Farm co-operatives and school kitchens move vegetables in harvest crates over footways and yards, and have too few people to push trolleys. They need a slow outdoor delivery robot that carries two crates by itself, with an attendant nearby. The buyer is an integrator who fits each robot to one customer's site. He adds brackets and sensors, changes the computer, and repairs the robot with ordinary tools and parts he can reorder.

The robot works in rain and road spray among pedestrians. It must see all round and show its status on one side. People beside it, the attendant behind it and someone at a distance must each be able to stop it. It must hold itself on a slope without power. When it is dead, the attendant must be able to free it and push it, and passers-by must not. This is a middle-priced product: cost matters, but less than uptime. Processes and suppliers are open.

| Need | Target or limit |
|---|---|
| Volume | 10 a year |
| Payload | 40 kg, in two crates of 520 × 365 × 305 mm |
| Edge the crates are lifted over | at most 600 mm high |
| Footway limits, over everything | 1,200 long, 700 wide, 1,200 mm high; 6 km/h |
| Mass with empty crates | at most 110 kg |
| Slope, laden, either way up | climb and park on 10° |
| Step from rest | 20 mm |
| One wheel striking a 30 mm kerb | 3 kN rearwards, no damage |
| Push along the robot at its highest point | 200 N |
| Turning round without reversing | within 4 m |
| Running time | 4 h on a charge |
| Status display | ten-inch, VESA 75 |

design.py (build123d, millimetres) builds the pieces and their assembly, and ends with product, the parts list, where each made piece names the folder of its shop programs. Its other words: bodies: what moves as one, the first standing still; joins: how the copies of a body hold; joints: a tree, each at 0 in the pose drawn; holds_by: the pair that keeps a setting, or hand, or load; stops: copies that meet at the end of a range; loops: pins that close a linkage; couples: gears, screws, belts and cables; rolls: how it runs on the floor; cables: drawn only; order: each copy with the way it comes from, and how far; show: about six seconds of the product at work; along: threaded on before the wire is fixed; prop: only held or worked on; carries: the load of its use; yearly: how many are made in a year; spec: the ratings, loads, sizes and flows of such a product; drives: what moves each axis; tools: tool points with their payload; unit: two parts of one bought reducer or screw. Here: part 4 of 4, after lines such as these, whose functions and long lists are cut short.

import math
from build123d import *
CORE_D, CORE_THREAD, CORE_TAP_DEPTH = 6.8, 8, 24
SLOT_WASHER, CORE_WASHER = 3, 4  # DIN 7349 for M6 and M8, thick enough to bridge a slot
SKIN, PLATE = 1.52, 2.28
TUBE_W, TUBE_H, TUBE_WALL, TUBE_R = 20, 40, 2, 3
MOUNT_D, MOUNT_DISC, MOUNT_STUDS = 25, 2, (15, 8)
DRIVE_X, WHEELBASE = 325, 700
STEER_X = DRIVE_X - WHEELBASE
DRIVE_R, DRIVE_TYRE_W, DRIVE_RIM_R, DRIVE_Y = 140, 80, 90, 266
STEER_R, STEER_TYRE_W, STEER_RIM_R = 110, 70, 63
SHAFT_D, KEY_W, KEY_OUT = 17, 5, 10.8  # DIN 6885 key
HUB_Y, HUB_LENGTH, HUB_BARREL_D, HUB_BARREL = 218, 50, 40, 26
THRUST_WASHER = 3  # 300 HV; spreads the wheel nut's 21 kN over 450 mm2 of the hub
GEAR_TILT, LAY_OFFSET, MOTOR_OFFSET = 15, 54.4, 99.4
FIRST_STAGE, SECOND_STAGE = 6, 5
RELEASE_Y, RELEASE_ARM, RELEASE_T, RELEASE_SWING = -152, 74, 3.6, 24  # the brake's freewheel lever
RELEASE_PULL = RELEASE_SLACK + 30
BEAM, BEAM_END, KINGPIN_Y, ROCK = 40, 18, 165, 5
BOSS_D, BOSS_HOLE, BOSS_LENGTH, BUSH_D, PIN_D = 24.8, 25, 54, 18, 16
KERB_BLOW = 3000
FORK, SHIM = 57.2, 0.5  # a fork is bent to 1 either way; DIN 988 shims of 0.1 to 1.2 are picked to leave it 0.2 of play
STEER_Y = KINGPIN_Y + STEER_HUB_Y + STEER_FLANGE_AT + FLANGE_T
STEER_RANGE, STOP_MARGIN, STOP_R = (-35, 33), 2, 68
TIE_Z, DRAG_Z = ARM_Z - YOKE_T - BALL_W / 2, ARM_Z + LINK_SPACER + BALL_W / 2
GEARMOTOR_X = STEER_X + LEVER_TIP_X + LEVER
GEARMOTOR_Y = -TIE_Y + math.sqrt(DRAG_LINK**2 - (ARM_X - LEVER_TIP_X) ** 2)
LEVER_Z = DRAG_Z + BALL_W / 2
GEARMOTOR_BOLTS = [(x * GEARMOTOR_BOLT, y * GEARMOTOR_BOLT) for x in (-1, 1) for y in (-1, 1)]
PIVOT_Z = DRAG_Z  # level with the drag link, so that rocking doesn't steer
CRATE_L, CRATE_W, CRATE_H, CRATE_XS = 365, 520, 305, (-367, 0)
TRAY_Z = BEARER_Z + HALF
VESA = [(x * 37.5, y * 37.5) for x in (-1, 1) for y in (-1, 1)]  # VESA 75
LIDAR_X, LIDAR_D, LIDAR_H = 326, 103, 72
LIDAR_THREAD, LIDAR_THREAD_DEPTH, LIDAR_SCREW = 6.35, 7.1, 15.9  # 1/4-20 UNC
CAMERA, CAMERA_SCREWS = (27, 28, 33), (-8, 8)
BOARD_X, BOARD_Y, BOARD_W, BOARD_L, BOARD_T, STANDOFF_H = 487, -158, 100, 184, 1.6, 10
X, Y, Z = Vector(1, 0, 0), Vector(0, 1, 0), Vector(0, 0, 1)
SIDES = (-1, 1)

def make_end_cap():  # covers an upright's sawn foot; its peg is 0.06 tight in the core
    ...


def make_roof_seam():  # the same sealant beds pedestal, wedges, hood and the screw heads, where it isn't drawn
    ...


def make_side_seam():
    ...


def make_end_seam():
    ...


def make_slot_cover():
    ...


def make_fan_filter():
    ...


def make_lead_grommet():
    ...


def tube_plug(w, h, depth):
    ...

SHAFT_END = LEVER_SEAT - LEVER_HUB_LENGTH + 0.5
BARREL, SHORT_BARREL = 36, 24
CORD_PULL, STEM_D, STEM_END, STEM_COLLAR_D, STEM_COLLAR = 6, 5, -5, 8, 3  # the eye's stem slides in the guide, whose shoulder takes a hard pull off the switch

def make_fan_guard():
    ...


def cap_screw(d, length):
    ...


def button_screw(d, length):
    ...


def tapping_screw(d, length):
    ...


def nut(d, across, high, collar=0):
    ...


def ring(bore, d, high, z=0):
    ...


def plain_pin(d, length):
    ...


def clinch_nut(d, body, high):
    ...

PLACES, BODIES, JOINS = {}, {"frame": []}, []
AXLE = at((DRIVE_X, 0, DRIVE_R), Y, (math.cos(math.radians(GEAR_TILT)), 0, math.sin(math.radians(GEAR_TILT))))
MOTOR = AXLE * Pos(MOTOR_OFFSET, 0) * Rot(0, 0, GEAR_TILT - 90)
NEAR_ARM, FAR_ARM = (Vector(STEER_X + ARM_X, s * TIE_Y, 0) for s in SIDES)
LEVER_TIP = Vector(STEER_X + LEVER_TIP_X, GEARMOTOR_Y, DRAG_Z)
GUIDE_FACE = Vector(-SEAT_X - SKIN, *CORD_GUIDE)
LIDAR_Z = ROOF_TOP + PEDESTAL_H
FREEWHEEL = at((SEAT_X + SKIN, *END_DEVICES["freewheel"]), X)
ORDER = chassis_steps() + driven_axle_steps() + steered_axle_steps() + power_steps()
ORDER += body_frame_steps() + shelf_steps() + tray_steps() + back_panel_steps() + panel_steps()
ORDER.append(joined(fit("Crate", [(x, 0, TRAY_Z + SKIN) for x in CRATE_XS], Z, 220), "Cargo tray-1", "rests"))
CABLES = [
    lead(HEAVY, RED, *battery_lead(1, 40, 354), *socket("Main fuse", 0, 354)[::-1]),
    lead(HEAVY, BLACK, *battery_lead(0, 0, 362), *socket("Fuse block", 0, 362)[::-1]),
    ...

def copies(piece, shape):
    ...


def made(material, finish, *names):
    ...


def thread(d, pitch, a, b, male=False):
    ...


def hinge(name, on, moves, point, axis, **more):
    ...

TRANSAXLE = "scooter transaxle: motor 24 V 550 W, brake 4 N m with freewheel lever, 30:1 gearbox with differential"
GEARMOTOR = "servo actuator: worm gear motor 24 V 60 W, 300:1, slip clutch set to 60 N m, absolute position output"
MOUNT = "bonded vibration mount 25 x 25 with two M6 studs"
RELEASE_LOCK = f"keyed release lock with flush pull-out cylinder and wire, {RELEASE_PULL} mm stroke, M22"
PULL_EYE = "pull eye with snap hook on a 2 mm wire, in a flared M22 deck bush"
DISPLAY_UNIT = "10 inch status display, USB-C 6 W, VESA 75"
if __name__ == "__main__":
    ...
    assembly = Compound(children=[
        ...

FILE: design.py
        *copies("Stop screw", cap_screw(8, 25)),  # Stop screw
        *copies("Head screw", cap_screw(4, 30)),  # Head screw
        *copies("Unit screw", cap_screw(4, 8)),  # Unit screw
        *copies("Gearmotor screw", cap_screw(6, 14)),  # Gearmotor screw
        *copies("Lever screw", cap_screw(6, 16)),  # Lever screw
        *copies("Battery screw", cap_screw(6, 8)),  # Battery screw
        *copies("Lever tip screw", button_screw(10, 25)),  # Lever tip screw
        *copies("Near arm screw", cap_screw(10, 60)),  # Near arm screw
        *copies("Far arm screw", cap_screw(10, 35)),  # Far arm screw
        *copies("Board screw", cap_screw(3, 10)),  # Board screw
        *copies("Camera screw", cap_screw(3, 10)),  # Camera screw
        *copies("Corner screw", button_screw(CORE_THREAD, 20)),  # Corner screw
        *copies("Tray screw", button_screw(6, 10)),  # Tray screw
        *copies("Panel screw", button_screw(4, 10)),  # Panel screw
        *copies("Pedestal screw", button_screw(4, 12)),  # Pedestal screw
        *copies("Tapping screw", tapping_screw(4.8, 13)),  # Tapping screw
        *copies("Fan screw", tapping_screw(4.8, 38)),  # Fan screw
        *copies("Wedge screw", tapping_screw(4.2, 13)),  # Wedge screw
        *copies("Rest screw", tapping_screw(2.2, 9.5)),  # Rest screw
        *copies("Lock nut M4", nut(4, 7, 3.2, 5)),  # Lock nut M4
        *copies("Lock nut M6", nut(6, 10, 5.2, 7)),  # Lock nut M6
        *copies("Lock nut M8", nut(8, 13, 6.8, 9.2)),  # Lock nut M8
        *copies("Lock nut M10", nut(10, 16, 8.4, 11.4)),  # Lock nut M10
        *copies("Lock nut M12", nut(12, 18, 10.8, 14.4)),  # Lock nut M12
        *copies("Nut M8", nut(8, 13, 6.8)),  # Nut M8
        *copies("Thin nut M10", nut(10, 16, 5)),  # Thin nut M10
        *copies("Slot washer", ring(6.4, 17, SLOT_WASHER)),  # Slot washer
        *copies("Core washer", ring(8.4, 21, CORE_WASHER)),  # Core washer
        *copies("Thrust washer", ring(SHAFT_D, 30, THRUST_WASHER)),  # Thrust washer
        *copies("Kingpin shim", ring(PIN_D, 22, SHIM)),  # Kingpin shim
        *copies("Washer M12", ring(13, 24, 2.5)),  # Washer M12
        *copies("Lever washer", ring(6.6, 22, 2)),  # Lever washer
        *copies("Clinch nut M4", clinch_nut(4, 7.9, 2)),  # Clinch nut M4
        *copies("Clinch nut M6", clinch_nut(6, 11, 4)),  # Clinch nut M6
        *copies("Standoff", ring(3, 4.2, STANDOFF_H)),  # Standoff
        *copies("Well stud", plain_pin(4, 10)),  # Well stud
        *copies("Switch stud", plain_pin(4, 10)),  # Switch stud
        *copies("Dowel", plain_pin(4, 10)),  # Dowel
        *copies("Slot cover", make_slot_cover()),  # Slot cover
        *copies("Lead grommet", make_lead_grommet()),  # Lead grommet
        *copies("End cap", make_end_cap()),  # End cap
        *copies("Rail plug", tube_plug(TUBE_W, TUBE_H, 11)),  # Rail plug
        *copies("Beam plug", tube_plug(BEAM, BEAM, 5)),  # Beam plug
        *copies("Lidar screw", cap_screw(LIDAR_THREAD, LIDAR_SCREW)),  # Lidar screw
        *copies("Fan guard", make_fan_guard()),  # Fan guard
        *copies("Fan filter", make_fan_filter()),  # Fan filter
        *copies("Roof seam", make_roof_seam()),  # Roof seam
        *copies("Side seam", make_side_seam()),  # Side seam
        *copies("End seam", make_end_seam()),  # End seam
    ])

product = {
    "name": "Delivery cart robot",
    "yearly": 10,
    "pieces": {
        **made("aluminium 6063-T6", "anodised aluminium", "Sill", "Cross rail", "Low post", "Tall post", "Tower rail", "Tower post", "Near deck rail", "Far deck rail", "End bearer", "Deck bearer", "Upright"),
        **made("PA12", "black plastic", "Corner cap", "Near post saddle", "Far post saddle", "Window rest", "Vent cover", "Camera wedge"),
        **made("aluminium 5052-H32", "white paint", "Near side panel", "Far side panel", "Low end panel", "Tower end panel", "Tower back panel", "Roof panel", "Cargo tray", "Hatch"),
        **made("aluminium 5052-H32", "black paint", "Display well", "Wheel guard"),
        **made("aluminium 5052-H32", "aluminium", "Power plate", "Shelf", "Lidar bridge"),
        **made("aluminium 6061-T6", "#30384a paint", "Lidar pedestal"),
        **made("mild steel S235", "black paint", "Chassis rail", "Cross member", "Mount tab", "Body stop", "Axle hanger", "Outer clevis plate", "Inner clevis plate", "Rock stop", "Clevis web", "Clevis bulkhead",
               "Gearmotor hanger", "Battery pan", "Beam cheek", "Cheek bridge", "Centre boss", "Pivot boss"),
        **made("structural steel S355", "black paint", "Beam"),
        **made("mild steel S235", "zinc steel", "Axle strap", "Battery strap", "Near knuckle", "Far knuckle", "Tie rod", "Drag link", "Steering lever", "Lever hub"),
        **made("stainless steel 303", "stainless steel", "Bearing spacer", "Axle collar", "Link spacer"),
        **made("alloy steel 42CrMo4", "nickel", "Kingpin", "Pivot pin", "Stub axle"),
        **made("aluminium 6061-T6", "aluminium", "Steered hub", "Driven hub"),
        **made("foam", "black rubber", "Battery mat", "Hatch gasket", "Eave gasket"),
        **made("rubber EPDM", "black rubber", "Crate buffer", "Body buffer"),
        **made("acrylic", "clear", "Window pane"),
        **made("aluminium 6063-T6", "aluminium", "Long rib", "Short rib", "Crate stop"),
        **made("PVC", "grey plastic", "Cable duct"),
        **made("FR4", "green", "Interface board"),
        "Crate": {"bought": "harvest crate 520 x 365 x 305", "finish": "#f08418 plastic", "material": "PP", "grams": 1700, "prop": True},
        "Corner connector": {"bought": "three-way corner connector with slot lugs for 30 R profile, slot 8", "finish": "zinc", "material": "zinc", "grams": 38},
        "Panel block": {"bought": "panel block with T-head and spring ball for slot 8, brass M4 nut", "finish": "black plastic", "material": "PA6-GF30", "grams": 11, "threads": [thread(4, 0.7, (0, 0, 0), (0, 0, -14))]},
        "Slot nut": {"bought": "slot nut M6 with spring ball for slot 8", "finish": "zinc steel", "material": "steel", "grams": 9, "threads": [thread(6, 1, (0, 0, -0.6), (0, 0, -7.2))]},
        "Body mount": {"bought": MOUNT, "finish": "black rubber", "material": "rubber NR", "grams": 11},
        **{f"{end} mount stud": {"bought": MOUNT, "finish": "zinc steel", "material": "steel", "grams": grams, "threads": [thread(6, 1, (0, 0, 0), (0, 0, -length), True)]}
           for end, length, grams in zip(("Lower", "Upper"), MOUNT_STUDS, (10, 9))},
        "Transaxle case": {"bought": TRANSAXLE, "finish": "aluminium", "material": "aluminium A380", "grams": 2100},
        "Drive motor": {"bought": TRANSAXLE, "finish": "black paint", "material": "steel", "grams": 2500},
        "Motor rotor": {"bought": TRANSAXLE, "finish": "copper", "material": "steel", "grams": 1500},
        "Motor brake": {"bought": TRANSAXLE, "finish": "dark grey paint", "material": "steel", "grams": 660},
        "Brake lever": {"bought": TRANSAXLE, "finish": "zinc steel", "material": "steel", "grams": 40},
        "Layshaft": {"bought": TRANSAXLE, "finish": "steel", "material": "steel", "grams": 400},
        "Differential": {"bought": TRANSAXLE, "finish": "steel", "material": "steel", "grams": 900},
        "Long half shaft": {"bought": TRANSAXLE, "finish": "steel", "material": "steel", "grams": 880, "threads": [thread(12, 1.75, (0, 0, HUB_Y + HUB_LENGTH), (0, 0, HUB_Y + HUB_LENGTH + 20), True)]},
        "Short half shaft": {"bought": TRANSAXLE, "finish": "steel", "material": "steel", "grams": 390, "threads": [thread(12, 1.75, (0, 0, HUB_Y + HUB_LENGTH), (0, 0, HUB_Y + HUB_LENGTH + 20), True)]},
        "Axle bearing": {"bought": TRANSAXLE, "finish": "steel", "material": "steel", "grams": 37},
        "Axle rubber": {"bought": TRANSAXLE, "finish": "black rubber", "material": "rubber NR", "grams": 25},
        "Wheel key": {"bought": "parallel key DIN 6885 B 5 x 5 x 36", "finish": "steel", "material": "steel", "grams": 7},
        "Lever key": {"bought": "parallel key DIN 6885 B 5 x 5 x 28", "finish": "steel", "material": "steel", "grams": 5},
        "Encoder ring": {"bought": "magnetic pole ring 40 x 56 x 8", "finish": "dark grey plastic", "material": "steel", "grams": 40},
        "Encoder head": {"bought": "magnetic encoder read head 5 V, IP67", "finish": "black plastic", "material": "PA6-GF30", "grams": 35},
        "Driven rim": {"bought": "pneumatic wheel 280 x 80", "finish": "#d8d8d2 paint", "material": "aluminium A356", "grams": 720},
        "Driven tyre": {"bought": "pneumatic wheel 280 x 80", "finish": "black rubber", "material": "rubber NR", "grams": 1150},
        "Steered rim": {"bought": "pneumatic wheel 220 x 70", "finish": "#a8a8a4 paint", "material": "aluminium A356", "grams": 400},
        "Steered tyre": {"bought": "pneumatic wheel 220 x 70", "finish": "black rubber", "material": "rubber NR", "grams": 780},
        "Bearing inner ring": {"bought": "BEARING 6202"},
        "Bearing outer ring": {"bought": "BEARING 6202"},
        "Flanged bush": {"bought": "flanged dry bush 16 x 18 x 17, PTFE on bronze", "finish": "bronze", "material": "phosphor bronze", "grams": 9},
        "Centre bush": {"bought": "flanged dry bush 20 x 23 x 21.5, PTFE on bronze", "finish": "bronze", "material": "phosphor bronze", "grams": 19},
        "Rod end": {"bought": "rod end M10 male, ISO 12240-4", "finish": "zinc steel", "material": "steel", "grams": 50, "threads": [thread(10, 1.5, (20, 0, 0), (48, 0, 0), True)]},
        "Rod end ball": {"bought": "rod end M10 male, ISO 12240-4", "finish": "chrome", "material": "steel", "grams": 17},
        "Steering gearmotor": {"bought": GEARMOTOR, "finish": "dark grey paint", "material": "aluminium A380", "grams": 2050, "threads": [thread(6, 1, (u, v, 0), (u, v, 12)) for u, v in GEARMOTOR_BOLTS]},
        "Gearmotor shaft": {"bought": GEARMOTOR, "finish": "steel", "material": "steel", "grams": 215, "threads": [thread(6, 1, (0, 0, SHAFT_END), (0, 0, SHAFT_END + 18))]},
        "Battery": {"bought": "LiFePO4 battery 25.6 V 40 Ah 80 A with protection board, thermistor and terminal covers, sealed to IP65", "finish": "#2860b0 plastic", "material": "ABS", "grams": 9000},
        "Motor controller": {"bought": "DC motor controller 24 V 70 A, IP54, with current limit, thermal fold-back, stall time-out, open-motor trip, brake output and charger inhibit", "finish": "aluminium", "material": "aluminium A380", "grams": 520},
        "Steering driver": {"bought": "potted H-bridge motor driver 24 V 15 A with current limit and current output", "finish": "#b02020 paint", "material": "aluminium 6063-T6", "grams": 150},
        "Converter": {"bought": "potted DC-DC converter 24 V to 12 V 12 A, common minus, with remote on/off input", "finish": "aluminium", "material": "aluminium A380", "grams": 280},
        "Contactor": {"bought": "sealed DC contactor 80 A, coil 12 V 3.6 W", "finish": "black plastic", "material": "PA6-GF30", "grams": 260},
        "Fuse block": {"bought": "covered fuse block 100 A with negative bus, blade fuse 10 A", "finish": "black plastic", "material": "PA6-GF30", "grams": 190},
        "Steering fuse": {"bought": "blade fuse 5 A in covered holder", "finish": "black plastic", "material": "PA6-GF30", "grams": 25},
        "Main fuse": {"bought": "MIDI fuse 70 A in covered holder", "finish": "black plastic", "material": "PA6-GF30", "grams": 60},
        "Charge fuse": {"bought": "blade fuse 15 A in covered holder", "finish": "black plastic", "material": "PA6-GF30", "grams": 25},
        "Motor breaker": {"bought": "sealed thermal circuit breaker 40 A, reset by hand", "finish": "black plastic", "material": "PA6-GF30", "grams": 40},
        "Computer": {"bought": "fanless computer 12 V 45 W", "finish": "dark grey paint", "material": "aluminium 6063-T6", "grams": 1300},
        "Router": {"bought": "LTE router with Ethernet switch 12 V 6 W", "finish": "#405070 paint", "material": "aluminium 6063-T6", "grams": 260},
        "Lidar interface": {"bought": "lidar interface box 12 V", "finish": "black plastic", "material": "ABS", "grams": 90},
        "Radio stop": {"bought": "radio stop receiver 12 V 1 W", "finish": "yellow plastic", "material": "ABS", "grams": 110},
        "Terminal block": {"bought": "fused distribution block 12 V, 7 ways", "finish": "grey plastic", "material": "PA6", "grams": 90},
        "Inertial unit": {"bought": "inertial unit, USB 0.5 W", "finish": "orange paint", "material": "aluminium 6061-T6", "grams": 50},
        "Lidar": {"bought": "16-beam lidar 12 V 8 W", "finish": "aluminium", "material": "aluminium 6061-T6", "grams": 780, "threads": [thread(LIDAR_THREAD, 1.27, (0, 0, 0), (0, 0, LIDAR_THREAD_DEPTH))]},
        "Lidar window": {"bought": "16-beam lidar 12 V 8 W", "finish": "#1d4160 plastic", "material": "PC", "grams": 50},
        "Roof camera": {"bought": "sealed USB camera 1 W", "finish": "black plastic", "material": "aluminium 6061-T6", "grams": 40, "threads": [thread(3, 0.5, (0, v, 0), (0, v, 8)) for v in CAMERA_SCREWS]},
        "Display": {"bought": DISPLAY_UNIT, "finish": "aluminium", "material": "aluminium 6063-T6", "grams": 480, "threads": [thread(4, 0.7, (u, v, 0), (u, v, 8)) for u, v in VESA]},
        "Display glass": {"bought": DISPLAY_UNIT, "finish": "black plastic", "material": "glass", "grams": 70},
        "Stop button": {"bought": "latching emergency stop switch 22 mm, 3 A", "finish": "red plastic", "material": "PA6-GF30", "grams": 50, "threads": [thread(22, 1.5, (0, 0, 0), (0, 0, -BARREL), True)]},
        "Reset button": {"bought": "push button switch 22 mm, 3 A, IP65", "finish": "blue plastic", "material": "PA6-GF30", "grams": 30, "threads": [thread(22, 1.5, (0, 0, 0), (0, 0, -BARREL), True)]},
        "Freewheel guide": {"bought": RELEASE_LOCK, "finish": "chrome", "material": "zinc", "grams": 60, "threads": [thread(22, 1.5, (0, 0, 0), (0, 0, -BARREL), True)]},
        "Freewheel knob": {"bought": RELEASE_LOCK, "finish": "stainless steel", "material": "stainless steel 304", "grams": 65},
        "Key switch": {"bought": "key switch 22 mm, two contacts 3 A", "finish": "black plastic", "material": "PA6-GF30", "grams": 55, "threads": [thread(22, 1.5, (0, 0, 0), (0, 0, -BARREL), True)]},
        "Isolator": {"bought": "battery isolator switch 100 A", "finish": "red plastic", "material": "PA6-GF30", "grams": 110, "threads": [thread(22, 1.5, (0, 0, 0), (0, 0, -BARREL), True)]},
        "Charge socket": {"bought": "capped three-pin charge socket 29 V 10 A", "finish": "black plastic", "material": "PA6-GF30", "grams": 35, "threads": [thread(22, 1.5, (0, 0, 0), (0, 0, -BARREL), True)]},
        "Sonar": {"bought": "ultrasonic sensor 12 V 0.3 W, 5 V data bus", "finish": "black plastic", "material": "PA6-GF30", "grams": 20, "threads": [thread(22, 1.5, (0, 0, 0), (0, 0, -24), True)]},
        "End camera": {"bought": "flush USB camera 1 W", "finish": "black plastic", "material": "PA6-GF30", "grams": 35, "threads": [thread(22, 1.5, (0, 0, 0), (0, 0, -BARREL), True)]},
        "Satellite receiver": {"bought": "satellite receiver with antenna, USB 0.5 W", "finish": "white plastic", "material": "PA6-GF30", "grams": 90, "threads": [thread(22, 1.5, (0, 0, 0), (0, 0, -20), True)]},
        **{f"{unit} antenna": {"bought": f"puck antenna {band}, IP67, with coaxial lead", "finish": "white plastic", "material": "ASA", "grams": 60, "threads": [thread(22, 1.5, (0, 0, 0), (0, 0, -20), True)]}
           for unit, band in (("Radio", "920 MHz"), ("Router", "LTE"))},
        "Cord switch": {"bought": f"pull-cord stop switch 3 A, IP67, spring return, {CORD_PULL} mm stroke", "finish": "yellow plastic", "material": "PA6-GF30", "grams": 95},
        "Cord guide": {"bought": PULL_EYE, "finish": "black plastic", "material": "acetal (POM)", "grams": 17, "threads": [thread(22, 1.5, (0, 0, 0), (0, 0, -SHORT_BARREL), True)]},
        "Cord eye": {"bought": PULL_EYE, "finish": "black paint", "material": "stainless steel 316", "grams": 14},
        "Snap hook": {"bought": PULL_EYE, "finish": "stainless steel", "material": "stainless steel 316", "grams": 13},
        "Fan": {"bought": "fan 80 x 25, 12 V 2 W", "finish": "black plastic", "material": "PBT-GF30", "grams": 55},
        "Fan impeller": {"bought": "fan 80 x 25, 12 V 2 W", "finish": "black plastic", "material": "PBT-GF30", "grams": 25},
        "Loom grommet": {"bought": "oblong cable grommet 196 x 18", "finish": "black rubber", "material": "rubber EPDM", "grams": 9},
        "Cable gland": {"bought": "GLAND M16", "finish": "black plastic"},
        "Gland nut": {"bought": "gland lock nut M16x1.5", "finish": "black plastic", "material": "PA6", "grams": 1, "threads": [thread(16, 1.5, (0, 0, 0), (0, 0, 4))]},
        "Panel nut": {"bought": "panel nut M22x1.5", "finish": "black plastic", "material": "PA6-GF30", "grams": 2, "threads": [thread(22, 1.5, (0, 0, 0), (0, 0, 5))]},
        "Bearer screw": {"bought": "ISO4762 M6x40"},
        "Upright screw": {"bought": "ISO4762 M8x40"},
        "Post screw": {"bought": "ISO4762 M8x90"},
        "Wheel screw": {"bought": "ISO4762 M8x16"},
        "Strap screw": {"bought": "ISO4762 M8x20"},
        "Stop screw": {"bought": "ISO4762 M8x25"},
        "Head screw": {"bought": "ISO4762 M4x30"},
        "Unit screw": {"bought": "ISO4762 M4x8"},
        "Gearmotor screw": {"bought": "ISO4762 M6x14"},
        "Lever screw": {"bought": "ISO4762 M6x16"},
        "Battery screw": {"bought": "ISO4762 M6x8"},
        "Lever tip screw": {"bought": "ISO7380 M10x25"},
        "Near arm screw": {"bought": "ISO4762 M10x60"},
        "Far arm screw": {"bought": "ISO4762 M10x35"},
        "Board screw": {"bought": "ISO4762 M3x10"},
        "Camera screw": {"bought": "ISO4762 M3x10"},
        "Corner screw": {"bought": "ISO7380 M8x20", "finish": "stainless steel"},
        "Tray screw": {"bought": "ISO7380 M6x10", "finish": "stainless steel"},
        "Panel screw": {"bought": "ISO7380 M4x10", "finish": "stainless steel"},
        "Pedestal screw": {"bought": "ISO7380 M4x12", "finish": "stainless steel"},
        "Tapping screw": {"bought": "TAPPING 4.8x13"},
        "Fan screw": {"bought": "TAPPING 4.8x38"},
        "Wedge screw": {"bought": "TAPPING 4.2x13"},
        "Rest screw": {"bought": "TAPPING 2.2x9.5"},
        "Lock nut M4": {"bought": "ISO10511 M4"},
        "Lock nut M6": {"bought": "ISO7040 M6"},
        "Lock nut M8": {"bought": "ISO7040 M8"},
        "Lock nut M10": {"bought": "ISO7040 M10"},
        "Lock nut M12": {"bought": "ISO7040 M12"},
        "Nut M8": {"bought": "ISO4032 M8"},
        "Thin nut M10": {"bought": "ISO4035 M10"},
        "Slot washer": {"bought": "heavy washer DIN 7349 6.4", "finish": "zinc steel", "material": "steel", "grams": 5},
        "Core washer": {"bought": "heavy washer DIN 7349 8.4", "finish": "zinc steel", "material": "steel", "grams": 9},
        "Thrust washer": {"bought": "ISO7089 M16"},
        "Kingpin shim": {"bought": "shim ring DIN 988 16 x 22 x 0.5", "finish": "steel", "material": "steel", "grams": 0.7},
        "Washer M12": {"bought": "ISO7089 M12"},
        "Lever washer": {"bought": "large washer DIN 440 R 6.6", "finish": "zinc steel", "material": "steel", "grams": 5},
        "Clinch nut M4": {"bought": "CLINCH M4"},
        "Clinch nut M6": {"bought": "CLINCH M6"},
        "Standoff": {"bought": "STANDOFF M3x10"},
        "Well stud": {"bought": "STUD M4x10", "finish": "white paint"},
        "Switch stud": {"bought": "STUD M4x10", "finish": "white paint"},
        "Dowel": {"bought": "ISO2338 4x10"},
        "Slot cover": {"bought": "cover strip for slot 8", "finish": "black plastic", "material": "PP", "grams": 12},
        "Lead grommet": {"bought": "split cable grommet 4 x 20", "finish": "black rubber", "material": "rubber EPDM", "grams": 1},
        "End cap": {"bought": "end cap for 30 x 30 profile, slot 8", "finish": "black plastic", "material": "PA6", "grams": 2},
        "Rail plug": {"bought": "ribbed tube plug 40 x 20", "finish": "black plastic", "material": "LDPE", "grams": 3},
        "Beam plug": {"bought": "shallow tube plug 40 x 40", "finish": "black plastic", "material": "LDPE", "grams": 4},
        "Lidar screw": {"bought": "socket cap screw 1/4-20 UNC x 5/8", "finish": "stainless steel", "material": "stainless steel 304", "grams": 6, "threads": [thread(LIDAR_THREAD, 1.27, (0, 0, 0), (0, 0, -LIDAR_SCREW), True)]},
        "Fan guard": {"bought": "finger guard 80 x 80", "finish": "black plastic", "material": "PA6", "grams": 8},
        "Fan filter": {"bought": "open-cell filter pad 84 x 6", "finish": "black rubber", "material": "foam", "grams": 1},
        **{f"{panel} seam": {"bought": "bead of neutral-cure silicone sealant", "finish": "white rubber", "material": "silicone", "grams": 10} for panel in ("Roof", "Side", "End")},
    },
    "bodies": BODIES,
    "joins": JOINS,
    "joints": [
        hinge("drive", "frame", "differential", AXLE.position, Y),
        hinge("layshaft", "frame", "layshaft", (AXLE * Pos(LAY_OFFSET, 0)).position, Y),
        hinge("drive motor", "frame", "rotor", MOTOR.position, Y),
        *(hinge(f"{side} driven wheel", "frame", f"{side} driven wheel", (DRIVE_X, s * DRIVE_Y, DRIVE_R), Y) for s, side in zip(SIDES, ("near", "far"))),
        hinge("beam pivot", "frame", "beam", (STEER_X, 0, PIVOT_Z), X, range=[-ROCK, ROCK], holds_by="load"),
        # turns the inner wheel 34 degrees and the outer one 28; two screws stop the lever 2 degrees further on
        hinge("steering", "frame", "lever", (GEARMOTOR_X, GEARMOTOR_Y, LEVER_Z), Z, range=list(STEER_RANGE)),
        *(hinge(f"{side} kingpin", "beam", f"{side} knuckle", (STEER_X, s * KINGPIN_Y, STEER_R), Z) for s, side in zip(SIDES, ("near", "far"))),
        *(hinge(f"{side} steered wheel", f"{side} knuckle", f"{side} steered wheel", (STEER_X, s * STEER_Y, STEER_R), Y) for s, side in zip(SIDES, ("near", "far"))),
        hinge("tie rod", "near knuckle", "tie rod", NEAR_ARM + Z * TIE_Z, Z),
        {"name": "drag link", "type": "ball", "on": "lever", "moves": "drag link", "at": list(LEVER_TIP), "axis": list((NEAR_ARM + Z * DRAG_Z - LEVER_TIP).normalized())},
        # the release lock's cylinder in the tower's end, drawn out by its key, pulls the brake's lever by a wire
        {"name": "freewheel", "type": "slide", "on": "frame", "moves": "freewheel knob", "at": list(FREEWHEEL.position), "axis": list(X), "range": [0, RELEASE_PULL], "holds_by": ["Freewheel guide-1", "Freewheel knob-1"]},
        hinge("brake lever", "frame", "brake lever", (MOTOR * Pos(0, 0, RELEASE_Y)).position, Y, range=[0, RELEASE_SWING]),
        {"name": "pull cord", "type": "slide", "on": "frame", "moves": "cord eye", "at": list(GUIDE_FACE), "axis": list(-X), "range": [0, CORD_PULL], "holds_by": "hand"},
    ],
    "loops": [
        {"between": ["tie rod", "far knuckle"], "at": list(FAR_ARM + Z * TIE_Z), "axis": list(Z)},
        {"between": ["drag link", "near knuckle"], "at": list(NEAR_ARM + Z * DRAG_Z), "axis": list(Z), "type": "ball"},
    ],
    "stops": [
        *({"joint": "beam pivot", "at": s * ROCK, "between": ["Beam-1", f"Rock stop-{k}"]} for k, s in enumerate(SIDES, 1)),
        *({"joint": "freewheel", "at": end, "between": ["Freewheel knob-1", "Freewheel guide-1"]} for end in (0, RELEASE_PULL)),
        *({"joint": "pull cord", "at": end, "between": ["Cord eye-1", "Cord guide-1"]} for end in (0, CORD_PULL)),
    ],
    "couples": [
        {"follows": "layshaft", "drive": "drive", "ratio": -SECOND_STAGE, "between": ["Layshaft-1", "Differential-1"], "unit": True},
        {"follows": "drive motor", "drive": "layshaft", "ratio": -FIRST_STAGE, "between": ["Motor rotor-1", "Layshaft-1"], "unit": True},
        # the differential's ratios on a straight road; in a bend one wheel gains what the other loses
        {"follows": "near driven wheel", "drive": "drive", "ratio": 1, "between": ["Long half shaft-1", "Differential-1"], "unit": True},
        {"follows": "far driven wheel", "drive": "drive", "ratio": 1, "between": ["Short half shaft-1", "Differential-1"], "unit": True},
        {"follows": "brake lever", "drive": "freewheel", "ratio": RELEASE_SWING / RELEASE_PULL, "cable": True},
    ],
    "drives": [
        # 1.55 N m at 3,400 rpm and 29 A, 3 N m at 56 A, through 30:1 at 90 %; the brake holds 120 N m, more than the tyres can
        {"joint": "drive", "by": ["Drive motor-1", "Motor rotor-1"], "rated": 42, "peak": 81, "speed": 680, "brake": True},
        {"joint": "steering", "by": ["Steering gearmotor-1", "Gearmotor shaft-1"], "rated": 34, "peak": 60, "speed": 50},
    ],
    "rolls": {"along": [1, 0, 0], "driven_by": "near driven wheel", "wheels": [
        ["near driven wheel", "Driven tyre-1"], ["far driven wheel", "Driven tyre-2"], ["near steered wheel", "Steered tyre-1"], ["far steered wheel", "Steered tyre-2"]]},
    "tools": [{"on": "Cargo tray-1", "at": [sum(CRATE_XS) / 2, 0, TRAY_Z + SKIN], "payload_kg": 40}],
    "carries": [{"on": ["Crate-1", "Crate-2"], "newtons": 400}],
    "cables": CABLES,
    "order": ORDER,
    "show": [
        {"move": {"drive": 240}, "seconds": 1.8},
        {"move": {"steering": 30, "drive": 300}, "seconds": 1},
        {"move": {"steering": -32, "drive": 240}, "seconds": 1.4},
        {"move": {"steering": 0, "drive": 0}, "seconds": 1.8},
    ],
    "spec": {"grams": 83400, "volts": 25.6, "watts": 180, "run_hours": 4, "mates": [["Display well-1", "VESA 75"]], "loads": [
        {"on": "Steered hub-1", "newtons": KERB_BLOW, "way": [-1, 0, 0], "at": [STEER_X, -STEER_Y, STEER_R]},  # one wheel on a 30 mm kerb at full speed
        {"on": "Lidar-1", "newtons": 200, "way": [1, 0, 0], "at": [LIDAR_X, 0, LIDAR_Z + LIDAR_H]}]},  # a push by hand
}
